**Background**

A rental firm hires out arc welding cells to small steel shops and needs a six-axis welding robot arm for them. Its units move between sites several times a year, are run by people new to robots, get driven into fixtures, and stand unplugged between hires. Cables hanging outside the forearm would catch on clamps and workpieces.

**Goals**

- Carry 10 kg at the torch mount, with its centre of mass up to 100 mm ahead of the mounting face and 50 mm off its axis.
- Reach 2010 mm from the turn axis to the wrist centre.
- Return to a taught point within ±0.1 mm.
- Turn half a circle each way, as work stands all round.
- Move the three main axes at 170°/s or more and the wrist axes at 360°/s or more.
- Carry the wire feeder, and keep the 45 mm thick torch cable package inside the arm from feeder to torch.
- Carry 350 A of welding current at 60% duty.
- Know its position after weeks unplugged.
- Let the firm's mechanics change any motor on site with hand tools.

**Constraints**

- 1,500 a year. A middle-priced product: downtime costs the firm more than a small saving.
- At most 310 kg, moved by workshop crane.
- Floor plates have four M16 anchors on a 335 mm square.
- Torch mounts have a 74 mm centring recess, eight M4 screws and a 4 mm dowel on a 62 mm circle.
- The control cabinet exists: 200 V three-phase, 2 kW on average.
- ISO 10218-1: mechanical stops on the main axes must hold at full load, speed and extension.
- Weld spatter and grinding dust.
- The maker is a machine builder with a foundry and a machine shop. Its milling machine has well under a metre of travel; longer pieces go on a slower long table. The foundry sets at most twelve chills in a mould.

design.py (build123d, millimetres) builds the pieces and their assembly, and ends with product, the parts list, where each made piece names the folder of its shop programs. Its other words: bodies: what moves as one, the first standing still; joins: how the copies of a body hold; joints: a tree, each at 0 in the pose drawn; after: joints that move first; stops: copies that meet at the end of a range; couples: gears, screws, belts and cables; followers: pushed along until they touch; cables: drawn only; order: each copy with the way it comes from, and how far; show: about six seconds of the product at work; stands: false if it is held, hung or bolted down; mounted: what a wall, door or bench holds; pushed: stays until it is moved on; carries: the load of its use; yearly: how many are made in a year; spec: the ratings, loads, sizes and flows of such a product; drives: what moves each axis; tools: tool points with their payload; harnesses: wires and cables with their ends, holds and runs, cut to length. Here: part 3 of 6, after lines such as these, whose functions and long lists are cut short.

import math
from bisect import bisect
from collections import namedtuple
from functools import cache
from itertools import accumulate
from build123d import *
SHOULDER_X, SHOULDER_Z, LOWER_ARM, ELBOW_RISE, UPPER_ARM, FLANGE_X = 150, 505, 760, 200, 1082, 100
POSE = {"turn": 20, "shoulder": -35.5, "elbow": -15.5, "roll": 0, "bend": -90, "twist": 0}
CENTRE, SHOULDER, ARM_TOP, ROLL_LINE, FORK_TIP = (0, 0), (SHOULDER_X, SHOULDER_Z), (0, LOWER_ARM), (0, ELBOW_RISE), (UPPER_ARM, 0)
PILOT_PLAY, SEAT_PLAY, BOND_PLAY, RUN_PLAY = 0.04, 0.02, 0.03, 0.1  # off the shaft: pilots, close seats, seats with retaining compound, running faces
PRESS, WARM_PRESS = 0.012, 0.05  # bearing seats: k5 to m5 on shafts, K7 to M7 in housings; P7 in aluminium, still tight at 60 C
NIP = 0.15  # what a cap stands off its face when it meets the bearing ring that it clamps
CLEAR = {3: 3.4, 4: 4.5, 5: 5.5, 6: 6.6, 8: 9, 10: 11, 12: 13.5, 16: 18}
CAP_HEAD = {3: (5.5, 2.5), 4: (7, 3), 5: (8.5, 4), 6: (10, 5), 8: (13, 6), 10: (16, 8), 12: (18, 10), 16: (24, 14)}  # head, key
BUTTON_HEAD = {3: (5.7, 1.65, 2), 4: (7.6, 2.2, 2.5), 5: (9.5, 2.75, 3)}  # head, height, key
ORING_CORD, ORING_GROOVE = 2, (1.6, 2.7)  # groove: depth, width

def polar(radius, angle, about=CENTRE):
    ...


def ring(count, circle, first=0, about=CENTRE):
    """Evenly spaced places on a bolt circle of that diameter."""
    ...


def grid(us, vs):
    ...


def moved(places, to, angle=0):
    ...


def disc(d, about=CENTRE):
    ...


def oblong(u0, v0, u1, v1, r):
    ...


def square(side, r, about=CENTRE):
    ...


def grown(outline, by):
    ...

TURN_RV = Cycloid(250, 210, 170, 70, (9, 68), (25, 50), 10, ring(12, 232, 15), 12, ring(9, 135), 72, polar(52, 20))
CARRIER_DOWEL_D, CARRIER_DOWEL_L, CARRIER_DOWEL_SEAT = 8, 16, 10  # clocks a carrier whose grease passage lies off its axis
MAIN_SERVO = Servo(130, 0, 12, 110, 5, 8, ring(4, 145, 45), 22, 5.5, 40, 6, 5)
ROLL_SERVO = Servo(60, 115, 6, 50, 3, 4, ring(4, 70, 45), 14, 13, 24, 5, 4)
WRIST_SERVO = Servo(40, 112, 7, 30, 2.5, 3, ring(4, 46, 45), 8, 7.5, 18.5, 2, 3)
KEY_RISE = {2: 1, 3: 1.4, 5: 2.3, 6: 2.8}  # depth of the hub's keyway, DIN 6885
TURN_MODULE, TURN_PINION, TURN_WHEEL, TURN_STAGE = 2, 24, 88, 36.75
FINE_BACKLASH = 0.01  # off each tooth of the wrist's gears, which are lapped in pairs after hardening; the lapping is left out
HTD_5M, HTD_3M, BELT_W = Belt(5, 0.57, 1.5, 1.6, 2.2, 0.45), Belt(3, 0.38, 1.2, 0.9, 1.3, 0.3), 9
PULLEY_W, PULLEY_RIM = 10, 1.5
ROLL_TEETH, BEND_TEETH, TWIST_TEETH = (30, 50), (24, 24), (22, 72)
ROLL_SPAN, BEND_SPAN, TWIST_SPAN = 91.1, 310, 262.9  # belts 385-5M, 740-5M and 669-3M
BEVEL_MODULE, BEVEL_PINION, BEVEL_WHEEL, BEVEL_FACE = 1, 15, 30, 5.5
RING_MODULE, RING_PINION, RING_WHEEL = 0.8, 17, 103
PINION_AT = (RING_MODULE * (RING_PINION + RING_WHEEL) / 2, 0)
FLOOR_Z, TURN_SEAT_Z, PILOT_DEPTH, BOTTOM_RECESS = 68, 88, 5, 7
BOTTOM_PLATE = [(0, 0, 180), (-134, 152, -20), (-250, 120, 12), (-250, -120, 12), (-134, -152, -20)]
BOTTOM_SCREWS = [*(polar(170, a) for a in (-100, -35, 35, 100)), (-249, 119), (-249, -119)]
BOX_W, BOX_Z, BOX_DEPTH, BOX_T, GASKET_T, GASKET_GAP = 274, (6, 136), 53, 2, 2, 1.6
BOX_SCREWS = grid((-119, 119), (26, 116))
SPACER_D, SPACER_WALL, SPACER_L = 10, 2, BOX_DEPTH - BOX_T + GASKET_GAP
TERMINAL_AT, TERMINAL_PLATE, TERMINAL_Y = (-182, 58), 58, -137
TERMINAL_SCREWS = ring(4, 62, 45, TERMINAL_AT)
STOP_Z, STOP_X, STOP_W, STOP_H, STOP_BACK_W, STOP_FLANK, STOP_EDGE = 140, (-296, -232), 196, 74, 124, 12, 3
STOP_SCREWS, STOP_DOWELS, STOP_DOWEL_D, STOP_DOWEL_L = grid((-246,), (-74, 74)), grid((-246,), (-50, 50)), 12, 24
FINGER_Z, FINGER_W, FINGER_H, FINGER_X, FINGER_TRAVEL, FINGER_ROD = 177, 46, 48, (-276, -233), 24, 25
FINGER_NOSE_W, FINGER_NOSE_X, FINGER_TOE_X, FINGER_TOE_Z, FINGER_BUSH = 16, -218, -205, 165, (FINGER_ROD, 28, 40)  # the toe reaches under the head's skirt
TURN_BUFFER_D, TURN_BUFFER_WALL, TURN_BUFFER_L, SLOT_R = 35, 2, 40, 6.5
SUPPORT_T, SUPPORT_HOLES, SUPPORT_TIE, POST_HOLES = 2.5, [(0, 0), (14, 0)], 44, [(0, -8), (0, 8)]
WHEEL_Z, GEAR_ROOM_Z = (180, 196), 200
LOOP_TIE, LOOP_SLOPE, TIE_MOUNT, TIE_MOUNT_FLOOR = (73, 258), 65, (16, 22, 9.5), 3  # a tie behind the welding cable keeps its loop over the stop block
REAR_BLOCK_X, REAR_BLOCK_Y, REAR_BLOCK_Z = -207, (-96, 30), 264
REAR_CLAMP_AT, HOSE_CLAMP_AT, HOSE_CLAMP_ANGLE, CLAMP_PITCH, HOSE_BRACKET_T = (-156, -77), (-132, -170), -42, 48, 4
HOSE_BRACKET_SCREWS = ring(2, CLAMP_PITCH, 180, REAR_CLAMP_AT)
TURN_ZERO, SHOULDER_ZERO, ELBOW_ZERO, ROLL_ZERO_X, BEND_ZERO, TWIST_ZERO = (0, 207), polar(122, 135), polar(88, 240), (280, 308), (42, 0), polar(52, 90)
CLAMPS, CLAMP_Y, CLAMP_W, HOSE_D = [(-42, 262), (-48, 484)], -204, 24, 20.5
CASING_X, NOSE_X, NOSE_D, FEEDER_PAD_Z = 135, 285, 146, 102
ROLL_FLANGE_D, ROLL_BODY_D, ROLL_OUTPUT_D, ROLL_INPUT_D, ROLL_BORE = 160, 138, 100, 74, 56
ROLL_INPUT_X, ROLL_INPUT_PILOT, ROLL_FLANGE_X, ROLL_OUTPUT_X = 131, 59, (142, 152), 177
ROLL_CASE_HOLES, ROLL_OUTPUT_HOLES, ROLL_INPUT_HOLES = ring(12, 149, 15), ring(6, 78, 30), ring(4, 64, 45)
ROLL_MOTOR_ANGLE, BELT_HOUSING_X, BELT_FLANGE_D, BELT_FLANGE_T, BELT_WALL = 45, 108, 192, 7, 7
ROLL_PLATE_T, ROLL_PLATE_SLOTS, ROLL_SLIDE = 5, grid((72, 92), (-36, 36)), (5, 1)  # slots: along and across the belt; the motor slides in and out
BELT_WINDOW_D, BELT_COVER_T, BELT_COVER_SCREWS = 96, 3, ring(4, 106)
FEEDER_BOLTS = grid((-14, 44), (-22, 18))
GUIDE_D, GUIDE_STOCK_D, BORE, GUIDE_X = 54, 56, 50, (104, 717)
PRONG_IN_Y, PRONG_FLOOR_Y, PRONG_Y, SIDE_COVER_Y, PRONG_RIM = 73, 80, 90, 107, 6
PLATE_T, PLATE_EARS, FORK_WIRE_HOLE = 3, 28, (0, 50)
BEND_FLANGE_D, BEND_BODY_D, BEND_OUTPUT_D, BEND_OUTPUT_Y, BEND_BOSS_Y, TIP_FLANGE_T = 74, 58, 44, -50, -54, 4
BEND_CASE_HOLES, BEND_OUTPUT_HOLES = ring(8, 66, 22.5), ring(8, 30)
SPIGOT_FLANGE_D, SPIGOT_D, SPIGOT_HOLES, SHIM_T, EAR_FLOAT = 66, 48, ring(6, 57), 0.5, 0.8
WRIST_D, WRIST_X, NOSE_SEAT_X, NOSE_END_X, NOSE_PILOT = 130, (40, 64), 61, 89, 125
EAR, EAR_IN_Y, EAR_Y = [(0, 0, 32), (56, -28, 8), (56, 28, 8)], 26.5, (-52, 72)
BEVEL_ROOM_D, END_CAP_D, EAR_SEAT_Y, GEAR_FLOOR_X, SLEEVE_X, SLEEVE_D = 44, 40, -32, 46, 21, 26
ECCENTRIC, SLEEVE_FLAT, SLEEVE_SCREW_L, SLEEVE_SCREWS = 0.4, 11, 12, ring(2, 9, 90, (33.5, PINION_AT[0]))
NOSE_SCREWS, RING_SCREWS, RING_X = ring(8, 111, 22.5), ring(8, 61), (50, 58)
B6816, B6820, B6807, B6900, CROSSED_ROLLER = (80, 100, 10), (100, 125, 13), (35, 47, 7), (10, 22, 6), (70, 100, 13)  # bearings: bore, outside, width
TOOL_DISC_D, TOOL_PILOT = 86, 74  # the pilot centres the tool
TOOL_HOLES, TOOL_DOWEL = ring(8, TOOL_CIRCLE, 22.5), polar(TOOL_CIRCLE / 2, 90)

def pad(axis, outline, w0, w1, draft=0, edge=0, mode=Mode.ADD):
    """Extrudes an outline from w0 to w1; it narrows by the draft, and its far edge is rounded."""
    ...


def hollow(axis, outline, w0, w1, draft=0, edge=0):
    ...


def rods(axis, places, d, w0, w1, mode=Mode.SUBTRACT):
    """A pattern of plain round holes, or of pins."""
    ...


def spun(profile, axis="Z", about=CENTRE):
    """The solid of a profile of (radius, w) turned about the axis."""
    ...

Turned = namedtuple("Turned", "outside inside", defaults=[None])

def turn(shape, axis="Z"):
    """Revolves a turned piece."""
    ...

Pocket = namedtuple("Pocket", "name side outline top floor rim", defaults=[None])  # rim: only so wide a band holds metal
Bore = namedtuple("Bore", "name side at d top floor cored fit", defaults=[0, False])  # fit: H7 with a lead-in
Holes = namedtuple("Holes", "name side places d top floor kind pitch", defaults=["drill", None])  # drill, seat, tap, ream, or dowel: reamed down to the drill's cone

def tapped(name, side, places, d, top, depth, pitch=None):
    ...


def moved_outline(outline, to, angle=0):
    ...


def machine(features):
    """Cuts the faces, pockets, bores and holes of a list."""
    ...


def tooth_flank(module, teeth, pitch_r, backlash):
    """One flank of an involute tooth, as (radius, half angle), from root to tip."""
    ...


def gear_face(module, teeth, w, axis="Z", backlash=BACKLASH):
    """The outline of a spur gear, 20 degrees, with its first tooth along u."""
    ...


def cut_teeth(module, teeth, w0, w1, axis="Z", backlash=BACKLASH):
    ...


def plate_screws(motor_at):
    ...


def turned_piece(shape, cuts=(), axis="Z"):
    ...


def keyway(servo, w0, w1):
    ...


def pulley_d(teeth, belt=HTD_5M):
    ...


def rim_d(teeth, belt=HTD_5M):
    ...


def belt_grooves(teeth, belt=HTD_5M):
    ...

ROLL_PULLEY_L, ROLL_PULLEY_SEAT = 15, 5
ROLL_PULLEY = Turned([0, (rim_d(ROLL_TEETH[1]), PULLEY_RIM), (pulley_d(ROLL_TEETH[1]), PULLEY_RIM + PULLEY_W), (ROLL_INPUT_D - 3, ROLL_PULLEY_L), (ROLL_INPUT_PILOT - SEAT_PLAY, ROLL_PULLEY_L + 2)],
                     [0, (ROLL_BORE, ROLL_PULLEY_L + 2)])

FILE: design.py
ROLL_PULLEY_CUTS = [Holes("Screw seats", "-Z", ROLL_INPUT_HOLES, 6, 0, ROLL_PULLEY_SEAT, "seat"), Holes("Screw holes", "-Z", ROLL_INPUT_HOLES, CLEAR[3], ROLL_PULLEY_SEAT, ROLL_PULLEY_L + 0.5)]
BELT_COVER_X = BELT_HOUSING_X - BELT_COVER_T
BELT_COVER = Turned([BELT_COVER_X, (BELT_WINDOW_D + 20, BELT_HOUSING_X), (BELT_WINDOW_D - PILOT_PLAY, BELT_HOUSING_X + 6)], [BELT_COVER_X, (64, BELT_COVER_X + 5), (GUIDE_D + 3, BELT_HOUSING_X + 6)])
BELT_COVER_CUTS = [Holes("Screw holes", "-X", BELT_COVER_SCREWS, CLEAR[4], BELT_COVER_X, BELT_HOUSING_X + 0.2)]


@cache
def make_roll_pulley():
    with BuildPart() as pulley:
        turn(ROLL_PULLEY)
        belt_grooves(ROLL_TEETH[1])
        machine(ROLL_PULLEY_CUTS)
    return pulley.part


@cache
def make_belt_cover():  # closes the window once the belt is tensioned, and carries the guide tube's seal
    return turned_piece(BELT_COVER, BELT_COVER_CUTS, "X")


# The spigot carries the wrist's left bearing outside, and inside the twist input shaft with a lip seal between its bearings
TIP_Y, PULLEY_Y, SHAFT_END_Y, EAR_BEARING_Y = PRONG_FLOOR_Y + TIP_FLANGE_T, PRONG_FLOOR_Y + WRIST_SERVO.shoulder, PRONG_FLOOR_Y + WRIST_SERVO.shaft_end, EAR_Y[1] - B6807[2]
INPUT_BEARINGS_Y, INPUT_SEAL_Y, SLEEVE_BEARINGS_X, BEVEL_BORE, BEVEL_FLAT, BEVEL_FRONT_Y = (66, 80), 73.5, (SLEEVE_X, GEAR_FLOOR_X - B6900[2]), 6, 2.5, 58.5
TWIST_SHAFT, SHAFT_COLLAR_D, SHAFT_SEAT_D, SPIGOT_END_Y = WRIST_SERVO._replace(shaft=B6900[0], key=3), 12, B6900[1] - PRESS / 2, INPUT_BEARINGS_Y[1] + B6900[2]
KEY_L, KEY_FLOOR = 10, 3.2  # parallel key 3 x 3, DIN 6885
SPIGOT = Turned([EAR_BEARING_Y, (B6807[0] + PRESS, EAR_Y[1]), (38, PRONG_IN_Y), (SPIGOT_D - SEAT_PLAY, PRONG_FLOOR_Y + SHIM_T), (SPIGOT_FLANGE_D, TIP_Y), (30, SPIGOT_END_Y)],
                [EAR_BEARING_Y, (SHAFT_SEAT_D, INPUT_BEARINGS_Y[0] + B6900[2]), (19, INPUT_SEAL_Y), (SHAFT_SEAT_D, SPIGOT_END_Y)])
SPIGOT_CUTS = [Holes("Screw holes", "+Y", SPIGOT_HOLES, CLEAR[3], TIP_Y, PRONG_FLOOR_Y - 1)]
INPUT_SHAFT = Turned([BEVEL_FRONT_Y + 0.5, (BEVEL_BORE - BOND_PLAY, INPUT_BEARINGS_Y[0]), (B6900[0] - BOND_PLAY, SPIGOT_END_Y), (SHAFT_COLLAR_D, PULLEY_Y), (B6900[0] - SEAT_PLAY, SHAFT_END_Y)])
INPUT_KEY_Y, WHEEL_FRONT_X, WHEEL_KEY_X = (PULLEY_Y + SHAFT_END_Y) / 2, 6.2, 14


def key_outline(middle):
    return [(middle + s * (KEY_L - TWIST_SHAFT.key) / 2, 0, TWIST_SHAFT.key / 2) for s in (-1, 1)]


INPUT_SHAFT_CUTS = [Pocket("Key seat", "+X", key_outline(INPUT_KEY_Y), B6900[0] / 2, KEY_FLOOR),
                    Pocket("Flat", "+X", oblong(BEVEL_FRONT_Y - 4, -7, INPUT_BEARINGS_Y[0], 7, 3.5), 3, BEVEL_FLAT - SEAT_PLAY),
                    tapped("Pulley screw", "+Y", [CENTRE], 3, SHAFT_END_Y, 8), tapped("Pinion screw", "-Y", [CENTRE], 3, BEVEL_FRONT_Y + 0.5, 7)]


@cache
def make_bearing_spigot():
    return turned_piece(SPIGOT, SPIGOT_CUTS, "Y")


@cache
def make_twist_input_shaft():
    return turned_piece(INPUT_SHAFT, INPUT_SHAFT_CUTS, "Y")


# The pinion shaft lies beside the wrist's bore in an eccentric sleeve. Two set screws on its flat rock it until the ring gear has no play, and lock it;
# shims under sleeve and spigot set the bevel mesh
BEARING_SLEEVE = Turned([SLEEVE_X, (SLEEVE_D - SEAT_PLAY, GEAR_FLOOR_X)])
BEARING_SLEEVE_CUTS = [Bore("Shaft hole", "+X", (0, -ECCENTRIC), 19, GEAR_FLOOR_X, SLEEVE_X + 4), Bore("Front seat", "+X", (0, -ECCENTRIC), SHAFT_SEAT_D, GEAR_FLOOR_X, SLEEVE_BEARINGS_X[1], 19, True),
                       Bore("Rear seat", "-X", (0, -ECCENTRIC), SHAFT_SEAT_D, SLEEVE_X, SLEEVE_X + B6900[2], 0, True),
                       Pocket("Flat", "+Z", moved_outline(oblong(-4.5, -13, 4.5, 13, 3.5), (SLEEVE_SCREWS[0][0], 0)), SLEEVE_D / 2, SLEEVE_FLAT)]
BEARING_SPACER = Turned(*([SLEEVE_X + B6900[2], (d, SLEEVE_BEARINGS_X[1])] for d in (13, B6900[0] + RUN_PLAY)))
PINION_SHAFT = Turned([WHEEL_FRONT_X + 0.8, (B6900[0] - SEAT_PLAY / 2, GEAR_FLOOR_X), (SHAFT_COLLAR_D, RING_X[0] - 1), (RING_MODULE * (RING_PINION + 2), RING_X[1] + 1)])
PINION_SHAFT_CUTS = [Pocket("Key seat", "+Y", key_outline(WHEEL_KEY_X), B6900[0] / 2 + 0.2, KEY_FLOOR), tapped("Wheel screw", "-X", [CENTRE], 4, PINION_SHAFT.outside[0], 10)]
# The tool flange runs in one preloaded crossed roller bearing: the ring gear clamps its inner ring, and the flange housing its outer ring against the wrist
FLANGE_BEARING_END, FLANGE_SEAL = NOSE_SEAT_X + CROSSED_ROLLER[2], (75, 90, 8)
RING_GEAR = Turned([WRIST_X[0], (GUIDE_D, RING_X[0]), (RING_MODULE * (RING_WHEEL + 2), RING_X[1]), (FLANGE_SEAL[0], NOSE_SEAT_X)], [WRIST_X[0], (BORE, RING_X[1]), (CROSSED_ROLLER[0], NOSE_SEAT_X)])
RING_GEAR_CUTS = [Holes("Screw holes", "+X", RING_SCREWS, CLEAR[3], RING_X[1], RING_X[0] - 1)]
FLANGE_HOUSING = Turned([NOSE_SEAT_X + NIP, (NOSE_PILOT - RUN_PLAY, WRIST_X[1] + 0.3), (WRIST_D - 1, NOSE_END_X - 5), (WRIST_D - 8, NOSE_END_X)],
                        [NOSE_SEAT_X + NIP, (CROSSED_ROLLER[1] + SEAT_PLAY, FLANGE_BEARING_END), (FLANGE_SEAL[1], NOSE_END_X - 2), (FLANGE_SEAL[0] + 2, NOSE_END_X)])
FLANGE_HOUSING_CUTS = [Holes("Screw seats", "+X", NOSE_SCREWS, 8, NOSE_END_X, NOSE_SEAT_X + 22, "seat"), Holes("Screw holes", "+X", NOSE_SCREWS, CLEAR[4], NOSE_SEAT_X + 22, NOSE_SEAT_X - 1),
                       Holes("Twist zeroing hole", "+X", [TWIST_ZERO], 4, NOSE_END_X, NOSE_END_X - 6, "ream")]
TOOL_FLANGE = Turned([RING_X[1] + NIP, (CROSSED_ROLLER[0] - SEAT_PLAY, FLANGE_BEARING_END), (FLANGE_SEAL[0], NOSE_END_X + 1), (TOOL_DISC_D, FLANGE_X - 4), (TOOL_PILOT, FLANGE_X)],
                     [RING_X[1] + NIP, (BORE, FLANGE_X)])

TOOL_FLANGE_CUTS = [tapped("Tool screws", "+X", TOOL_HOLES, 4, FLANGE_X, 9), Holes("Tool dowel", "+X", [TOOL_DOWEL], 4, FLANGE_X, FLANGE_X - 6, "ream"),
                    tapped("Ring gear screws", "-X", RING_SCREWS, 3, RING_X[1] + NIP, 9)]


@cache
def make_bearing_sleeve():
    return turned_piece(BEARING_SLEEVE, BEARING_SLEEVE_CUTS, "X")


@cache
def make_bearing_spacer():
    return turned_piece(BEARING_SPACER, axis="X")


@cache
def make_pinion_shaft():
    with BuildPart() as shaft:
        turn(PINION_SHAFT, "X")
        machine(PINION_SHAFT_CUTS)
        cut_teeth(RING_MODULE, RING_PINION, RING_X[0] - 1, RING_X[1] + 1, "X", FINE_BACKLASH)
    return shaft.part


@cache
def make_ring_gear():
    with BuildPart() as gear:
        turn(RING_GEAR, "X")
        machine(RING_GEAR_CUTS)
        cut_teeth(RING_MODULE, RING_WHEEL, *RING_X, "X", FINE_BACKLASH)
    return gear.part


@cache
def make_flange_housing():
    return turned_piece(FLANGE_HOUSING, FLANGE_HOUSING_CUTS, "X")


@cache
def make_tool_flange():
    return turned_piece(TOOL_FLANGE, TOOL_FLANGE_CUTS, "X")


# ================================================================ The turn stop: the head's dog drags a finger along a rod until a buffer meets the block, so that it stops only past half a turn
# The finger slides on a PTFE-lined bush; it would lock only at a friction over 0.4. Each buffer is a soft steel tube, renewed after a crash: it folds at about 40 kN
# over 26 mm and so takes 1040 J, against 930 J of the stretched, loaded arm at full speed
ROD_SCREW_L, DOWEL_PRESS = 10, 0.02  # the block's dowel holes are P7, and keep the dowels from dropping out
FINGER_ROD_AT, FINGER_ROD_L, ROD_SCREW = (STOP_X[1] - ROD_SCREW_L - FINGER_ROD / 2, FINGER_Z), STOP_W - 2, (STOP_W / 2 - 8, FINGER_Z)
BUFFER_Y = FINGER_BUSH[2] / 2
SLOT_Y, FINGER_FOOT, FINGER_TOP = BUFFER_Y + TURN_BUFFER_L + FINGER_TRAVEL, FINGER_Z - FINGER_H / 2, FINGER_Z + FINGER_H / 2
STOP_SIDE = [(STOP_X[0] + 4, -STOP_BACK_W / 2, 4), (STOP_X[0] + STOP_FLANK + 2, 4 - STOP_W / 2, 4), (STOP_X[1] - 4, 4 - STOP_W / 2, 4)]
STOP_BLOCK = STOP_SIDE + [(u, -v, r) for u, v, r in STOP_SIDE[::-1]]
STOP_BLOCK_CUTS = [tapped("Bolts", "-Z", STOP_SCREWS, 10, STOP_Z, 15), Holes("Dowel holes", "-Z", STOP_DOWELS, STOP_DOWEL_D - DOWEL_PRESS, STOP_Z, FINGER_FOOT + 1, "ream"),
                   Pocket("Finger slot", "+X", oblong(-SLOT_Y, FINGER_FOOT - 0.2, SLOT_Y, FINGER_TOP + 0.2, SLOT_R), STOP_X[1], FINGER_X[0] - 1),
                   tapped("Rod screw", "+X", [ROD_SCREW], 6, STOP_X[1], 13), Holes("Turn zeroing hole", "+X", [TURN_ZERO], 6, STOP_X[1], STOP_X[0] - 0.5, "ream"),
                   Holes("Rod hole", "+Y", [FINGER_ROD_AT], FINGER_ROD, STOP_W / 2, -STOP_W / 2 - 1, "ream")]
FINGER_SECTION, FINGER_NOSE = (oblong(-w / 2, FINGER_FOOT, w / 2, FINGER_TOP, 2) for w in (FINGER_W, FINGER_NOSE_W))
FINGER_BORE = Bore("Bush seat", "+Y", FINGER_ROD_AT, FINGER_BUSH[1] - PRESS, BUFFER_Y, -BUFFER_Y - 1, 0, True)
FINGER_CUTS = [Pocket("Step over the toe", "+X", oblong(-FINGER_W / 2, FINGER_TOE_Z, FINGER_W / 2, FINGER_TOP + 4, SLOT_R), FINGER_TOE_X, FINGER_NOSE_X),
               *(Bore("Buffer seat", side, FINGER_ROD_AT, TURN_BUFFER_D + RUN_PLAY, s * FINGER_W / 2, s * BUFFER_Y) for side, s in (("+Y", 1), ("-Y", -1))), FINGER_BORE]
STOP_ROD = Turned([0, (FINGER_ROD, FINGER_ROD_L)])


@cache
def make_stop_block():
    with BuildPart() as block:
        pad("Z", STOP_BLOCK, STOP_Z, STOP_Z + STOP_H, 0, STOP_EDGE)
        machine(STOP_BLOCK_CUTS)
    return block.part


@cache
def make_stop_finger():
    with BuildPart() as finger:
        pad("X", FINGER_SECTION, *FINGER_X)
        pad("X", FINGER_NOSE, FINGER_X[1], FINGER_TOE_X)
        machine(FINGER_CUTS)
    return finger.part


@cache
def make_stop_rod():  # ground shafting, h6
    return turned_piece(STOP_ROD)


@cache
def make_turn_buffer():
    with BuildPart() as buffer:
        pad("Z", disc(TURN_BUFFER_D), 0, TURN_BUFFER_L)
        hollow("Z", disc(TURN_BUFFER_D - 2 * TURN_BUFFER_WALL), 0, TURN_BUFFER_L)
    return buffer.part


# ================================================================ Sheet pieces: a flat blank on z = 0, folded
Sheet = namedtuple("Sheet", "t outline cutouts bends taps", defaults=[(), (), ()])  # taps: (x, y, thread) in the face that stays flat
Bend = namedtuple("Bend", "bearing start angle radius half", defaults=[500])  # the flange lies toward the bearing, within half of its middle, and begins to curve at start; outermost bends first


def bend_length(t, angle, radius):
    return math.radians(abs(angle)) * (radius + t * (0.38 if radius <= t else 0.43 if radius <= 3 * t else 0.5))


def folded(sheet):
    far, formed = 500, {}
    with BuildPart() as piece:
        pad("Z", sheet.outline, 0, sheet.t)
        for outline in [*sheet.cutouts, *(disc(d, (x, y)) for x, y, d in sheet.taps)]:
            hollow("Z", outline, 0, sheet.t)
        for bend in sheet.bends:
            line, length = Plane(Rot(0, 0, bend.bearing) * Pos(bend.start, 0, 0)), bend_length(sheet.t, bend.angle, bend.radius)
            zone, flange = (Solid.make_box(size, 2 * bend.half, 2 * far).moved(line.location * Pos(x, -bend.half, -far)) for x, size in ((0, length), (length, far)))
            hinge = Axis(line.from_local_coords((0, 0, sheet.t + bend.radius if bend.angle > 0 else -bend.radius)), line.y_dir * -math.copysign(1, bend.angle))
            section = min((piece.part & zone).faces(), key=lambda f: f.center().dot(line.x_dir))
            legs = [(piece.part & flange).solid(), *formed.get(bend.bearing, [])]
            formed[bend.bearing] = [Solid.revolve(section, abs(bend.angle), hinge), *(leg.translate(line.x_dir * -length).rotate(hinge, abs(bend.angle)) for leg in legs)]
            add([zone, flange], mode=Mode.SUBTRACT)
        for legs in formed.values():
            add(legs)
    return piece.part


def drilled(places, d):
    return [disc(d, p) for p in places]


def slotted(places, d, travel):
    return [[(u - travel / 2, v, d / 2), (u + travel / 2, v, d / 2)] for u, v in places]


# The box's back takes two Han 16B housings (cut-out 82 x 35, screws 103 x 32), the feeder's socket, gas and earth
BOX_BEND_R, HAN_AT, HAN_CUTOUT, HAN_SCREWS = 2, [(-54, 0), (4, 0)], oblong(-17.5, -41, 17.5, 41, 2), grid((-16, 16), (-51.5, 51.5))
FEEDER_SOCKET_AT, GAS_AT, EARTH_AT = (-94, 28), (-94, -6), (-92, -36)
BOARD_AT, BOARD_SIZE, BOARD_T, BOARD_HOLES, STANDOFF_H = (64, 0), (64, 84), 1.6, grid((-27, 27), (-37, 37)), 8
CELL_AT, EARTH_WASHER_T, EARTH_LUG_T = (16, 0), 0.6, 1
BOX_FLAT = (BOX_W / 2 - BOX_T - BOX_BEND_R, (BOX_Z[1] - BOX_Z[0]) / 2 - BOX_T - BOX_BEND_R)
BOX_BEND_L, BOX_SEAM = bend_length(BOX_T, 90, BOX_BEND_R), 0.2
BOX_FLAP = BOX_DEPTH - BOX_T - BOX_BEND_R + BOX_BEND_L
BOX_LAPS = (BOX_BEND_R - BOX_SEAM, BOX_BEND_R + BOX_T)  # top and bottom lap over the sides; the four corners are welded shut and dressed
BOX_HOLES = moved(BOX_SCREWS, (0, -sum(BOX_Z) / 2))
SOCKET_SCREWS = [p for at in HAN_AT for p in moved(HAN_SCREWS, at)]


def box_flap(start, half, lap):
    side = [(start + BOX_BEND_L, half), (start + BOX_BEND_L, half + lap), (start + BOX_FLAP, half + lap)]
    return [*((u, -v) for u, v in side), *side[::-1], (start, half)]


CONNECTOR_BOX = Sheet(
    BOX_T, [(*p, 0) for k in range(4) for p in moved(box_flap(*BOX_FLAT[::(-1) ** k], BOX_LAPS[k % 2]), CENTRE, 90 * k)],
    [*(moved_outline(HAN_CUTOUT, at) for at in HAN_AT), disc(20.2, FEEDER_SOCKET_AT), disc(14.2, GAS_AT), disc(5, EARTH_AT), *drilled(SOCKET_SCREWS, 5.4),
     *drilled(BOX_HOLES, CLEAR[5]), *drilled(moved(BOARD_HOLES, BOARD_AT), 4.2)],
    [Bend(90 * k, BOX_FLAT[k % 2], 90, BOX_BEND_R, BOX_FLAT[1 - k % 2] + BOX_LAPS[1] + BOX_SEAM) for k in (0, 2, 1, 3)])
BOX_GASKET = Sheet(GASKET_T, grown(oblong(-BOX_FLAT[0] - BOX_BEND_R, -BOX_FLAT[1] - BOX_BEND_R, BOX_FLAT[0] + BOX_BEND_R, BOX_FLAT[1] + BOX_BEND_R, 0), BOX_T), [oblong(-107, -54, 107, 52, 12), *drilled(BOX_HOLES, SPACER_D - 0.4)])
BOTTOM = Sheet(2, BOTTOM_PLATE, drilled(BOTTOM_SCREWS, CLEAR[5]))
WELD_SOCKET_D = 30
TERMINAL = Sheet(2, square(TERMINAL_PLATE, 3), [disc(WELD_SOCKET_D + 0.3), *drilled(moved(TERMINAL_SCREWS, (-TERMINAL_AT[0], -TERMINAL_AT[1])), CLEAR[4])])


def tongue(start, tie, half=13):
    """A strip with a waist that keeps a cable tie from sliding."""
    side = [(start + 3, 3 - half, 3), (tie - 7, 2 - half, 2), (tie, -half - 1, -4), (tie + 7, 2 - half, 2)]
    return side + [(u, -v, r) for u, v, r in side[::-1]]


Post = namedtuple("Post", "start angle leg")  # where its bend begins, and how far the tie lies beyond it
LOW_POST, TALL_POST = Post(25, 90, 15), Post(12, 82, 100)


def post_sheet(post):
    return Sheet(SUPPORT_T, tongue(-8, post.start + bend_length(SUPPORT_T, post.angle, SUPPORT_T) + post.leg, 16), drilled(POST_HOLES, CLEAR[5]), [Bend(0, post.start, post.angle, SUPPORT_T)])


def post_tie(post, off):
    """Reach and height of a bundle whose middle lies off from the post's outer face."""
    return polar(post.leg, post.angle, polar(2 * SUPPORT_T + off, post.angle - 90, (post.start, 2 * SUPPORT_T)))


CABLE_SUPPORT = Sheet(SUPPORT_T, tongue(-8, SUPPORT_TIE), drilled(SUPPORT_HOLES, CLEAR[5]))
# The hose clamp is a saddle that squeezes a slit rubber bush on to the cable; its origin lies under the first screw.
CLAMP_T, CLAMP_R, CLAMP_BUSH = 2, 2, (15, HOSE_D + 0.5, CLAMP_W)
CLAMP_FOOT, CLAMP_LEG = CLAMP_PITCH / 2 - HOSE_D / 2 - CLAMP_T - CLAMP_R, HOSE_D / 2 - CLAMP_T - CLAMP_R
CLAMP_STARTS = list(accumulate([CLAMP_FOOT, bend_length(CLAMP_T, 90, CLAMP_R) + CLAMP_LEG, bend_length(CLAMP_T, 180, HOSE_D / 2) + CLAMP_LEG, bend_length(CLAMP_T, 90, CLAMP_R) + CLAMP_FOOT]))
HOSE_CLAMP = Sheet(CLAMP_T, oblong(-9, -CLAMP_W / 2, CLAMP_STARTS[3] + 9, CLAMP_W / 2, 3), drilled([CENTRE, (CLAMP_STARTS[3], 0)], CLEAR[6]),
                   [Bend(0, CLAMP_STARTS[2], 90, CLAMP_R), Bend(0, CLAMP_STARTS[1], -180, HOSE_D / 2), Bend(0, CLAMP_STARTS[0], 90, CLAMP_R)])
HEAD_CLAMP_SCREWS = moved([(0, -CLAMP_PITCH / 2), (0, CLAMP_PITCH / 2)], HOSE_CLAMP_AT, HOSE_CLAMP_ANGLE)
# Two screws in the bracket's upright tab take the clamp of the user's wire conduit.
TAB_Y, TAB_SCREWS = -58, grid((-189,), (285, 302))
TAB_HOLES = moved(TAB_SCREWS, (0, TAB_Y + bend_length(HOSE_BRACKET_T, 90, HOSE_BRACKET_T) - REAR_BLOCK_Z - 2 * HOSE_BRACKET_T))
HOSE_BRACKET = Sheet(HOSE_BRACKET_T, [(*HEAD_CLAMP_SCREWS[0], 15), (*HEAD_CLAMP_SCREWS[1], 15), (-128, -72, 8), (-169, -60, -4), (-176, -11, 3), (-201, -11, 3), (-194, -84, 10)],
                     drilled(HOSE_BRACKET_SCREWS, CLEAR[6]) + drilled(HEAD_CLAMP_SCREWS + TAB_HOLES, 8.7), [Bend(90, TAB_Y, 90, HOSE_BRACKET_T)])
# Motor plates slide on slots to tension the belts
ROLL_PLATE = Sheet(ROLL_PLATE_T, [(25, -25, 7), (25, 25, 7), (7, 37, 7), (-24, 37, 7), (-24, -37, 7), (7, -37, 7)],
                   [disc(ROLL_SERVO.pilot + 0.3), *slotted(moved(ROLL_PLATE_SLOTS, ((ROLL_SLIDE[0] - ROLL_SLIDE[1]) / 2 - ROLL_SPAN, 0)), CLEAR[4], sum(ROLL_SLIDE))],
                   taps=[(*p, ROLL_SERVO.bolt) for p in ROLL_SERVO.holes])
WRIST_PLATE = Sheet(PLATE_T, [(0, -PLATE_EARS, 7), (17, -17, 5), (17, 17, 5), (0, PLATE_EARS, 7), (-17, 17, 5), (-17, -17, 5)],
                    [disc(WRIST_SERVO.pilot + 0.3), *slotted(plate_screws(CENTRE), CLEAR[4], 3), *drilled(WRIST_SERVO.holes, CLEAR[WRIST_SERVO.bolt])])
# A disc under each pulley's end screw is its second rim
ROLL_DISC, BEND_DISC, TWIST_MOTOR_DISC, TWIST_DISC = (Sheet(PULLEY_RIM, disc(rim_d(teeth, belt)), [disc(CLEAR[servo.end_bolt])]) for teeth, servo, belt in (
    (ROLL_TEETH[0], ROLL_SERVO, HTD_5M), (BEND_TEETH[0], WRIST_SERVO, HTD_5M), (TWIST_TEETH[0], WRIST_SERVO, HTD_3M), (TWIST_TEETH[1], TWIST_SHAFT, HTD_3M)))
SPIGOT_SHIM = Sheet(SHIM_T, disc(SPIGOT_FLANGE_D), [*drilled(SPIGOT_HOLES, CLEAR[3]), disc(SPIGOT_D + 0.4)])  # picked from 0.3 to 0.7 at assembly
PINION_WASHER, WHEEL_WASHER = Sheet(1.5, disc(8), [disc(CLEAR[3])]), Sheet(2.5, disc(13), [disc(CLEAR[4])])
BRACKET_T, INSULATOR_T, FEEDER_FOOT, FEEDER_SCREWS = 6, 8, oblong(-164, -46, -34, 46, 6), [(-152, -36), (-46, -34), (-152, 36)]
BRACKET_SIDE = [(-166, -81, 4), (-104, -81, 4), (-76, -67, 4), (-66, -46, -6), (52, -28, 6)]
FEEDER_BRACKET = Sheet(BRACKET_T, BRACKET_SIDE + [(u, -v, r) for u, v, r in BRACKET_SIDE[::-1]], drilled(FEEDER_BOLTS, CLEAR[8]),
                       [Bend(a, 50, -90, 6) for a in (90, 270)], [(*p, 6) for p in FEEDER_SCREWS])
FEEDER_INSULATOR, INSULATOR_CUTS = grown(FEEDER_FOOT, 2), [Holes("Bush holes", "+Z", FEEDER_SCREWS, CLEAR[8], INSULATOR_T, 0)]


@cache
def make_connector_box():
    return folded(CONNECTOR_BOX)


@cache
def make_box_spacer():  # carries a box screw's preload and sets the gasket's squeeze
    with BuildPart() as spacer:
        pad("Z", disc(SPACER_D), 0, SPACER_L)
        hollow("Z", disc(SPACER_D - 2 * SPACER_WALL), 0, SPACER_L)
    return spacer.part


@cache
def make_box_gasket():
    return folded(BOX_GASKET)


@cache
def make_bottom_plate():
    return folded(BOTTOM)


@cache
def make_terminal_plate():
    return folded(TERMINAL)


@cache
def make_cable_support():
    return folded(CABLE_SUPPORT)


@cache
def make_cable_post():
    return folded(post_sheet(LOW_POST))


@cache
def make_centre_post():  # holds the harness on the turn axis, high over the tube
    return folded(post_sheet(TALL_POST))


@cache
def make_hose_clamp():
    return folded(HOSE_CLAMP)


@cache
def make_hose_bracket():
    return folded(HOSE_BRACKET)


@cache
def make_roll_motor_plate():
    return folded(ROLL_PLATE)


@cache
def make_wrist_motor_plate():
    return folded(WRIST_PLATE)


@cache
def make_roll_pulley_disc():
    return folded(ROLL_DISC)


@cache
def make_bend_pulley_disc():
    return folded(BEND_DISC)


@cache
def make_twist_pulley_disc():
    return folded(TWIST_DISC)


@cache
def make_twist_motor_disc():
    return folded(TWIST_MOTOR_DISC)


@cache
def make_spigot_shim():
    return folded(SPIGOT_SHIM)


@cache
def make_pinion_washer():
    return folded(PINION_WASHER)


@cache
def make_wheel_washer():
    return folded(WHEEL_WASHER)


@cache
def make_feeder_bracket():
    return folded(FEEDER_BRACKET)


@cache
def make_feeder_insulator():  # a laminate, which doesn't creep under the screws
    with BuildPart() as insulator:
        pad("Z", FEEDER_INSULATOR, 0, INSULATOR_T)
        machine(INSULATOR_CUTS)
    return insulator.part


@cache
def make_battery_board():  # backs up the six absolute encoders
    with BuildPart() as board:
        with BuildSketch():
            RectangleRounded(*BOARD_SIZE, 3)
            with Locations(*BOARD_HOLES):
                Circle(1.6, mode=Mode.SUBTRACT)
            with Locations(*ring(2, 17, 90, CELL_AT)):  # the cell holder's screws
                Circle(1.65, mode=Mode.SUBTRACT)
        extrude(amount=BOARD_T)
    return board.part


# ================================================================ Standard parts
def hex_socket(key, top, depth):
    hollow("Z", [(*p, 0) for p in ring(6, key / math.cos(math.radians(30)))], top, top - depth)


@cache
def make_screw(standard, d, length):
    tip = min(0.12 * d, 0.6)
    shank = [(0, -length), (d / 2 - tip, -length), (d / 2, tip - length), (d / 2, 0)]
    with BuildPart() as screw:
        if standard == "ISO4762":
            head, key = CAP_HEAD[d]
            add(spun([*shank, (head / 2, 0), (head / 2, 0.9 * d), (head / 2 - 0.09 * d, d), (0, d)]))
            hex_socket(key, d, 0.55 * d)
        elif standard == "ISO7380":
            head, high, key = BUTTON_HEAD[d]
            with BuildSketch(Plane.XZ):
                with BuildLine():
                    Polyline((0.7 * key, high), (0, high), *shank, (head / 2, 0), (head / 2, 0.15 * high))
                    RadiusArc((0.7 * key, high), (head / 2, 0.15 * high), 0.55 * head)
                make_face()
            revolve(axis=Axis.Z)
            hex_socket(key, high, 0.6 * high)
        elif standard == "DIN 908":
            add(spun([*shank, (7, 0), (7, 2.5), (6.5, 3), (0, 3)]))
            hex_socket(5, 3, 5)
        else:
            add(spun([*shank, (0, 0)]))
            hex_socket(d / 2, 0, 0.4 * d)
    return screw.part


@cache
def make_ring(bore, outside, width):
    """A dowel, a bearing's ring, a bush or a pad."""
    return turned_piece(Turned([0, (outside, width)], [0, (bore, width)] if bore else None))


@cache
def make_washer(bore, outside, t):
    return folded(Sheet(t, disc(outside), [disc(bore)]))


def make_inner_ring(bore, outside, width):
    return make_ring(bore, bore + 0.32 * (outside - bore), width)


def make_outer_ring(bore, outside, width):
    return make_ring(bore + 0.32 * (outside - bore) + RUN_PLAY, outside, width)


def raceway(bore, outside, width, play):
    """The parting between a large bearing's rings; its balls or rollers are drawn as a collar on the inner ring"""
    d = bore + 0.32 * (outside - bore) + play
    return [0, (d, (width - play) / 3), (d + 0.3 * (outside - bore), (2 * width + play) / 3), (d, width)]


def make_inner_race(bore, outside, width):
    return turned_piece(Turned(raceway(bore, outside, width, 0), [0, (bore, width)]))


def make_outer_race(bore, outside, width):
    return turned_piece(Turned([0, (outside, width)], raceway(bore, outside, width, RUN_PLAY)))


@cache
def make_lip_seal(shaft, outside, width):
    a, b = shaft / 2, outside / 2
    with BuildPart() as seal:
        add(spun([(a + 0.5, 0), (b, 0), (b, width), (b - 1.3, width), (b - 1.3, 1.3), (a + 1.8, 1.3), (a + 1.8, width - 0.6), (a, width - 0.6), (a, width - 2)]))
    return seal.part


@cache
def make_o_ring(pilot):
    with BuildPart() as seal:
        Torus(pilot / 2 - ORING_GROOVE[0] + ORING_CORD / 2, ORING_CORD / 2)
    return seal.part


def o_ring_groove(axis, pilot, w):
    depth, half = ORING_GROOVE[0], ORING_GROOVE[1] / 2
    add(spun([(pilot / 2 - depth, w - half), (pilot / 2 + 1, w - half), (pilot / 2 + 1, w + half), (pilot / 2 - depth, w + half)], axis), mode=Mode.SUBTRACT)


def make_belt(axis, teeth, centres, w0, w1, kind=HTD_5M):
    wheels = [(*at, pulley_d(n, kind) / 2) for n, at in zip(teeth, centres)]
    with BuildPart() as belt:  # its teeth are left off
        pad(axis, grown(wheels, kind.back), w0, w1)
        hollow(axis, wheels, w0, w1)
    return belt.part


@cache
def make_key():
    with BuildPart() as key:
        pad("Z", key_outline(0), 0, TWIST_SHAFT.key)
    return key.part


def bevel_gear(teeth, mate, hub, end, front):
    """A straight bevel gear along z, its cone's apex at the origin and a tooth along x."""
    cone, m = math.atan2(teeth, mate), BEVEL_MODULE
    reach = m * math.hypot(teeth, mate) / 2
    toe, virtual = 1 - BEVEL_FACE / reach, teeth / math.cos(cone)
    back = lambda h, f=1: (f * (m * teeth / 2 + h * math.cos(cone)), f * (m * mate / 2 - h * math.sin(cone)))
    flank = [polar(r, 180 / virtual - a) for r, a in tooth_flank(m, virtual, m * virtual / 2, FINE_BACKLASH)]
    flank.append((flank[-1][0] + 0.5, flank[-1][1] + 0.2))
    gap = [(back(u - m * virtual / 2), s * (v + 0.02)) for s in (1, -1) for u, v in flank[::s]]
    cutter = Solid.make_loft([Wire.make_polygon([Vector(r, v, z) * f for (r, z), v in gap]) for f in (toe - 0.08, 1.1)], ruled=True)
    heel, nose = back(-2 * m), back(-1.6 * m, toe)
    with BuildPart() as gear:
        add(spun([(0, front), (nose[0], front), back(m, toe), back(m), heel, (hub / 2, heel[1] + 0.5), (hub / 2, end - 1.5), (SHAFT_COLLAR_D / 2, end - 1), (SHAFT_COLLAR_D / 2, end), (0, end)]))
        add([cutter.rotate(Axis.Z, 360 * (k + 0.5) / teeth) for k in range(teeth)], mode=Mode.SUBTRACT)
    return gear.part


@cache
def make_bevel_pinion():
    with BuildPart() as pinion:
        add(bevel_gear(BEVEL_PINION, BEVEL_WHEEL, SHAFT_COLLAR_D, INPUT_BEARINGS_Y[0] - PINION_AT[0], BEVEL_FRONT_Y - PINION_AT[0]).rotate(Axis.Z, -POSE["bend"]))
        with BuildSketch():
            Circle(BEVEL_BORE / 2)
            with Locations((BEVEL_FLAT + 1, 0)):
                Rectangle(2, BEVEL_BORE, mode=Mode.SUBTRACT)
        extrude(amount=30, mode=Mode.SUBTRACT)
    return pinion.part


@cache
def make_bevel_wheel():
    with BuildPart() as wheel:
        add(bevel_gear(BEVEL_WHEEL, BEVEL_PINION, 17, SLEEVE_X, WHEEL_FRONT_X).rotate(Axis.Z, 180 / BEVEL_WHEEL))
        rods("Z", [CENTRE], TWIST_SHAFT.shaft, 0, SLEEVE_X)
        keyway(TWIST_SHAFT, 0, SLEEVE_X)
    return wheel.part


# ================================================================ Reducers and motors, bought
def cycloid_case(rv, axis):
    (z0, z1), (f0, f1), bore = rv.case_z, rv.flange_z, rv.carrier + RUN_PLAY
    with BuildPart() as case:
        turn(Turned([z0, (rv.pilot - PILOT_PLAY, f0), (rv.flange, f1), (rv.pilot - PILOT_PLAY, z1)], [z0, (bore, f0 - 0.05), (bore + 12, f1 + 0.05), (bore, z1)]), axis)
        rods(axis, rv.case_holes, CLEAR[rv.case_bolt], f0, f1)
        o_ring_groove(axis, rv.pilot, f1 + 6)
    return case.part


def crank_places(gears):
    return ring(gears.count, gears.module * (gears.sun + gears.planet), gears.first)


CRANK_D, CRANK_COLLAR, CRANK_DEPTH, CENTRE_HUB_D, CENTRE_HUB_Z, CARRIER_THREAD = 20, 26, 24, 90, 140, 24


def cycloid_carrier(rv, axis, gears=None, grease=None):
    with BuildPart() as carrier:
        turn(Turned([0, (rv.carrier - PILOT_PLAY, rv.flange_z[0]), (rv.carrier + 12, rv.flange_z[1]), (rv.carrier - PILOT_PLAY, rv.carrier_h)], [0, (rv.bore, rv.carrier_h)]), axis)
        rods(axis, rv.carrier_holes, rv.carrier_bolt, 0, CARRIER_THREAD)
        if gears:
            rods(axis, crank_places(gears), CRANK_D + RUN_PLAY, rv.carrier_h, rv.carrier_h - CRANK_DEPTH)
            rods(axis, crank_places(gears), CRANK_COLLAR + RUN_PLAY, rv.carrier_h - CRANK_DEPTH / 2 + RUN_PLAY, rv.carrier_h - CRANK_DEPTH)
        else:
            rods(axis, [CENTRE], CENTRE_HUB_D + RUN_PLAY, rv.carrier_h, CENTRE_HUB_Z - TURN_SEAT_Z)
        if grease:
            rods(axis, [grease], 8, 0, rv.carrier_h)
            machine([Bore("", "-" + axis, rv.dowel, CARRIER_DOWEL_D + RUN_PLAY, 0, CARRIER_DOWEL_L / 2, 0, True)])
    return carrier.part


@cache
def crank_gear(gears):
    with BuildPart() as crank:
        add(Solid.extrude(gear_face(gears.module, gears.planet, 2, "Y"), (0, gears.width, 0)))
        pad("Y", disc(CRANK_D), -CRANK_DEPTH, gears.width + 4)
        pad("Y", disc(CRANK_COLLAR), -CRANK_DEPTH, -CRANK_DEPTH / 2)
    return crank.part


@cache
def make_centre_gear():
    with BuildPart() as gear:
        turn(Turned([CENTRE_HUB_Z, (CENTRE_HUB_D, WHEEL_Z[1]), (85, GEAR_ROOM_Z), (80 + PRESS, GEAR_ROOM_Z + 9)]))
        add(Solid.extrude(gear_face(TURN_MODULE, TURN_WHEEL, WHEEL_Z[0]), (0, 0, WHEEL_Z[1] - WHEEL_Z[0])))
        rods("Z", [CENTRE], TURN_RV.bore, CENTRE_HUB_Z, GEAR_ROOM_Z + 9)
    return gear.part


# Strain wave reducers: the fixed case, the output on its crossed roller bearing, and the wave generator.
def make_roll_reducer_case():
    """Its rear boss holds the bearings and the seal of the hollow input shaft, which take the belt's pull."""
    (x0, x1), boss = ROLL_FLANGE_X, ROLL_INPUT_X + 2
    shape = Turned([boss, (105, x0), (ROLL_FLANGE_D, x1), (ROLL_BODY_D - PILOT_PLAY, ROLL_OUTPUT_X - 2)],
                   [boss, (ROLL_INPUT_D + RUN_PLAY, x0 + 6), (ROLL_OUTPUT_D + RUN_PLAY, 159.95), (ROLL_OUTPUT_D + 10 + RUN_PLAY, 168.05), (ROLL_OUTPUT_D + RUN_PLAY, ROLL_OUTPUT_X - 2)])
    return turned_piece(shape, [Holes("", "-X", ROLL_CASE_HOLES, CLEAR[4], x0, x1)], "X")


def make_roll_reducer_output():
    x0 = ROLL_FLANGE_X[0] + 7
    shape = Turned([x0, (ROLL_OUTPUT_D, 160), (ROLL_OUTPUT_D + 10, 168), (ROLL_OUTPUT_D, ROLL_OUTPUT_X)], [x0, (94.4, 161), (ROLL_BORE, ROLL_OUTPUT_X - 4), (64, ROLL_OUTPUT_X)])
    return turned_piece(shape, [Holes("", "+X", ROLL_OUTPUT_HOLES, 5, ROLL_OUTPUT_X, ROLL_OUTPUT_X - 10)], "X")


def make_roll_wave_generator():
    shape = Turned([ROLL_INPUT_X, (ROLL_INPUT_D - SEAT_PLAY, ROLL_FLANGE_X[0] + 6.1), (94, 160.9)], [ROLL_INPUT_X, (ROLL_INPUT_PILOT, ROLL_INPUT_X + 3), (ROLL_BORE, 160.9)])
    return turned_piece(shape, [Holes("", "-X", ROLL_INPUT_HOLES, 3, ROLL_INPUT_X, ROLL_INPUT_X + 8)], "X")

def make_bend_reducer_case():
    bore = BEND_OUTPUT_D + RUN_PLAY
    shape = Turned([-TIP_Y, (BEND_FLANGE_D, -PRONG_FLOOR_Y), (BEND_BODY_D - SEAT_PLAY, BEND_BOSS_Y)], [-TIP_Y, (10 + RUN_PLAY, -76), (bore, -63.05), (bore + 6, -56.95), (bore, BEND_BOSS_Y)])
    return turned_piece(shape, [Holes("", "-Y", BEND_CASE_HOLES, CLEAR[3], -TIP_Y, -PRONG_FLOOR_Y)], "Y")


def make_bend_reducer_output():
    shape = Turned([-75, (BEND_OUTPUT_D, -63), (BEND_OUTPUT_D + 6, -57), (BEND_OUTPUT_D - SEAT_PLAY, BEND_OUTPUT_Y)])
    return turned_piece(shape, [Bore("", "-Y", CENTRE, 41.4, -75, -66), Holes("", "+Y", BEND_OUTPUT_HOLES, 4, BEND_OUTPUT_Y, BEND_OUTPUT_Y - 9)], "Y")


def keyed_shaft_end(servo):
    """The parallel key and the tapped centre of a shaft that ends as that motor's does."""
    r = servo.key / 2
    pad("X", [(0, servo.shoulder + 1 + r, r - 0.01), (0, servo.shaft_end - 0.2 * servo.shaft - r, r - 0.01)], servo.shaft / 2 - 1, servo.shaft / 2 + KEY_RISE[servo.key] - 0.2)
    rods("Z", [CENTRE], servo.end_bolt, servo.shaft_end, servo.shaft_end - 3.5 * servo.end_bolt)


def make_bend_wave_generator():
    s = WRIST_SERVO
    with BuildPart() as shaft:
        turn(Turned([-13.9, (41, -4.1), (10, s.shoulder), (s.shaft - SEAT_PLAY, s.shaft_end)]))
        keyed_shaft_end(s)
    return shaft.part


def servo_stack(servo):
    """Where the stator's frame and the brake end."""
    return -servo.length + round(0.45 * servo.side + 16), -servo.length + round(0.15 * servo.side + 10)


def servo_sockets(servo):
    """Mouths of the power and the encoder socket, and the way out."""
    if servo.side == MAIN_SERVO.side:
        return (servo.side / 2 + 17, 19, 58 - servo.length), (servo.side / 2 + 14, -19, 40 - servo.length), (0, 0, 1)
    if servo.side == ROLL_SERVO.side:
        return (0, servo.side / 2 + 10, 31 - servo.length), (0, servo.side / 2 + 10, 10 - servo.length), (0, 1, 0)
    return (0, -8, -servo.length - 6), (0, 8, -servo.length - 6), (0, 0, -1)


def servo_frame(servo):
    """A square with its corners cut back, so that a key reaches the flange's screws."""
    a, b = servo.side / 2 - 2, 0.2 * servo.side - 2
    return [(*p, 2) for k in range(4) for p in moved([(a, -b), (a, b)], CENTRE, 90 * k)]


@cache
def servo_stator(servo):
    back, collar = servo_stack(servo)[0], servo.shaft + 3 + RUN_PLAY
    with BuildPart() as stator:
        pad("Z", square(servo.side, servo.side / 10), 0, -servo.flange_t)
        pad("Z", servo_frame(servo), -servo.flange_t, back)
        turn(Turned([-1, (servo.pilot - SEAT_PLAY, servo.pilot_h)]))
        rods("Z", servo.holes, servo.bolt if servo is WRIST_SERVO else CLEAR[servo.bolt], 0, -servo.flange_t)
        rods("Z", [CENTRE], collar, servo.pilot_h, back)
        rods("Z", [CENTRE], servo.side / 2 + 1, -servo.flange_t - 2 + 0.05, back + 6 - 0.05)
        if servo.side == MAIN_SERVO.side:
            o_ring_groove("Z", servo.pilot, 2.4)
    return stator.part


@cache
def servo_rotor(servo):
    back, brake = servo_stack(servo)
    with BuildPart() as rotor:
        turn(Turned([brake + 1, (servo.shaft + 3, back + 6), (servo.side / 2, -servo.flange_t - 2), (servo.shaft + 3, servo.shoulder), (servo.shaft - SEAT_PLAY, servo.shaft_end)]))
        keyed_shaft_end(servo)
    return rotor.part


def servo_socket(servo, mouth, d, z0):
    if servo.side == MAIN_SERVO.side:  # angled toward the flange
        pad("X", square(d - 2, 3, (mouth[1], z0 + d / 2)), servo.side / 4, mouth[0])
        pad("Z", disc(d, mouth[:2]), mouth[2], z0, 0, 5)
    elif servo.side == ROLL_SERVO.side:
        pad("Y", disc(14, mouth[::2]), servo.side / 3, mouth[1])


@cache
def servo_brake(servo):
    front, back = servo_stack(servo)
    with BuildPart() as brake:
        pad("Z", grown(servo_frame(servo), -0.5), front, back)
        servo_socket(servo, servo_sockets(servo)[0], 26, back + 1)
        rods("Z", [CENTRE], servo.shaft + 4, front, back)
    return brake.part


@cache
def servo_encoder(servo):
    with BuildPart() as encoder:
        pad("Z", disc(0.7 * servo.side + 9), servo_stack(servo)[1], -servo.length, 2, servo.side / 20)
        servo_socket(servo, servo_sockets(servo)[1], 20, 7 - servo.length)
        if servo is WRIST_SERVO:
            for _, y, z in servo_sockets(servo)[:2]:
                pad("Z", oblong(-6.5, y - 5, 6.5, y + 5, 1), -servo.length, z)
    return encoder.part


# ================================================================ Sockets and the wire feeder, bought
HAN_INSIDE = 14
CLINCH_M4, CLINCH_M6 = (4, 5.4, 0.9, 7.9, 2), (6, 8.7, 0.9, 11, 4)
INSULATING_BUSH, FEEDER_WASHER = (6.2, 8.8, 14, 19, 4), (6.4, 17, 3)  # the washer spreads a screw's 6 kN over the collar, at 37 MPa


def make_han_socket():
    with BuildPart() as socket:
        pad("Z", oblong(-21.5, -56.5, 21.5, 56.5, 5), 0, -4)
        pad("Z", grown(HAN_CUTOUT, 4), -4, -28, 1)
        pad("Z", grown(HAN_CUTOUT, -0.5), 0, HAN_INSIDE)
        hollow("Z", HAN_CUTOUT, -28, -12)
        rods("Z", HAN_SCREWS, CLEAR[4], 0, -4)
        rods("Z", grid(range(-10, 11, 10), range(-30, 31, 10)), 2.5, -12, -22, Mode.ADD)
    return socket.part


def make_bulkhead(thread, outside, bore):
    """A round socket or union; the sheet's outer face lies at z = 0."""
    return turned_piece(Turned([-outside, (thread + 1, -3), (thread + 6, 0), (thread, HAN_INSIDE)]), [Bore("", "-Z", CENTRE, bore, -outside, -1)])


def make_collar_bush(bore, shank, length, collar, height):
    """A self-clinching nut or a flanged bush: the collar stands on z = 0."""
    with BuildPart() as bush:
        pad("Z", disc(collar), 0, height)
        pad("Z", disc(shank), 0, -length)
        hollow("Z", disc(bore), -length, height)
    return bush.part


def make_tie_mount():
    """A saddle for a cable tie, with its screw in a well; the cable lies along x."""
    wide, long, high = TIE_MOUNT
    with BuildPart() as mount:
        pad("Z", oblong(-wide / 2, -long / 2, wide / 2, long / 2, 2), 0, high, 0, 1)
        hollow("Z", square(10.5, 1), TIE_MOUNT_FLOOR, high)
        hollow("Y", oblong(-4.5, TIE_MOUNT_FLOOR, 4.5, high - 2.5, 0), -long, long)
        rods("Z", [CENTRE], CLEAR[5], 0, TIE_MOUNT_FLOOR)
    return mount.part


def make_nut(thread, flats, height=4):
    with BuildPart() as nut:
        with BuildSketch():
            RegularPolygon(flats / 2, 6, major_radius=False)
            Circle(thread / 2, mode=Mode.SUBTRACT)
        extrude(amount=height)
    return nut.part


FEEDER_Z = FEEDER_PAD_Z + BRACKET_T + INSULATOR_T
FEEDER_X, FEEDER_WALL_Y, FEEDER_TOP, ROLL_D, KNOBS_X = (-160, 14), (10, 26), 226, 34, (-149, -13)
FEED_ROLLS, FEED_DRIVE = grid((-108, -54), (ELBOW_RISE - ROLL_D / 2 - 0.5, ELBOW_RISE + ROLL_D / 2 + 0.5)), (-81, 156)
KNOB_Y, KNOB_Z, FEEDER_GUIDE_Y, INLET_SCREW = -8, 230, -22, (-138, 190)
FEED_MOTOR_END, WELD_STUD, GAS_INLET = 140, (32, -34, 190), (32, 24, 190)
# The cable's lug lies on the brass block under a conical spring washer, an M10 nut and a rubber cap
WELD_STUD_L, WELD_LUG_T, WELD_WASHER, WELD_NUT, STUD_CAP = 20, 4, (10.5, 23, 2.5), (10, 16, 8.4), Turned([0, (23, 17)])
PALM_W, BARREL_D, BARREL_Z, BARREL_X, BARREL_BEARING = 25, 18, 9.5, (17, 45), 190
# The torch cable is drawn through the arm from the wrist; its power pin (5/8 inch, Tweco No. 4) slides into the outlet, and a screw at the side clamps it.
TORCH_PIN_D, TORCH_PIN_X, OUTLET_NOSE_D, TORCH_SCREW, TORCH_SCREW_Y = 16, (48, 92), 36, (70, ELBOW_RISE), -35


def make_feeder_frame():
    with BuildPart() as frame:
        pad("Z", FEEDER_FOOT, FEEDER_Z, FEEDER_Z + 8)
        pad("Y", oblong(FEEDER_X[0], FEEDER_Z + 4, -30, FEEDER_TOP, 6), *FEEDER_WALL_Y)
        pad("Y", oblong(-40, 146, FEEDER_X[1], 216, 6), *FEEDER_WALL_Y)
        pad("Y", oblong(-140, FEEDER_Z + 4, -58, 136, 3), -24, FEEDER_WALL_Y[0])
        for x0, x1 in ((FEEDER_X[0], -130), (-32, FEEDER_X[1])):  # inlet and outlet guides
            pad("Y", oblong(x0, 160, x1, 214, 5), FEEDER_WALL_Y[0], FEEDER_GUIDE_Y, 2, 2)
        pad("Y", oblong(-88, 190, -74, 224, 4), FEEDER_WALL_Y[0], -18)
        for x0, x1 in ((-158, -84), (-78, -4)):  # pressure arms
            pad("Y", oblong(x0, 211, x1, 227, 5), -12, -20)
        for x in KNOBS_X:
            pad("Z", disc(8, (x, KNOB_Y)), 210, KNOB_Z + 12)
        rods("Y", [*FEED_ROLLS, FEED_DRIVE], 8, FEEDER_WALL_Y[0], -9, Mode.ADD)
        rods("Y", [FEED_DRIVE], 40, FEEDER_WALL_Y[1], FEEDER_WALL_Y[1] - 10)
        rods("X", [ROLL_LINE], 16, FEEDER_X[1], FEEDER_X[1] - 20)
        rods("Z", FEEDER_SCREWS, CLEAR[8], FEEDER_Z, FEEDER_Z + 8)
        rods("X", [ROLL_LINE], 3, *FEEDER_X)
        rods("Y", [INLET_SCREW], 5, FEEDER_GUIDE_Y, FEEDER_GUIDE_Y + 12)
    return frame.part


def make_feed_roll():
    return turned_piece(Turned([0, (ROLL_D - 2, 6), (ROLL_D, 9.5), (ROLL_D - 1.5, 10.5), (ROLL_D, 15), (14, 21)], [0, (8, 21)]))


def make_feeder_knob():
    with BuildPart() as knob:
        pad("Z", disc(13), 0, 14)
        pad("Z", disc(18), 14, 42, 1, 4)
        rods("Z", [CENTRE], 8, 0, 20)
    return knob.part


def make_feeder_motor():
    return turned_piece(Turned([-9, (40, 0), (62, 30), (58, FEED_MOTOR_END - FEEDER_WALL_Y[1] - 12), (20, FEED_MOTOR_END - FEEDER_WALL_Y[1])]))
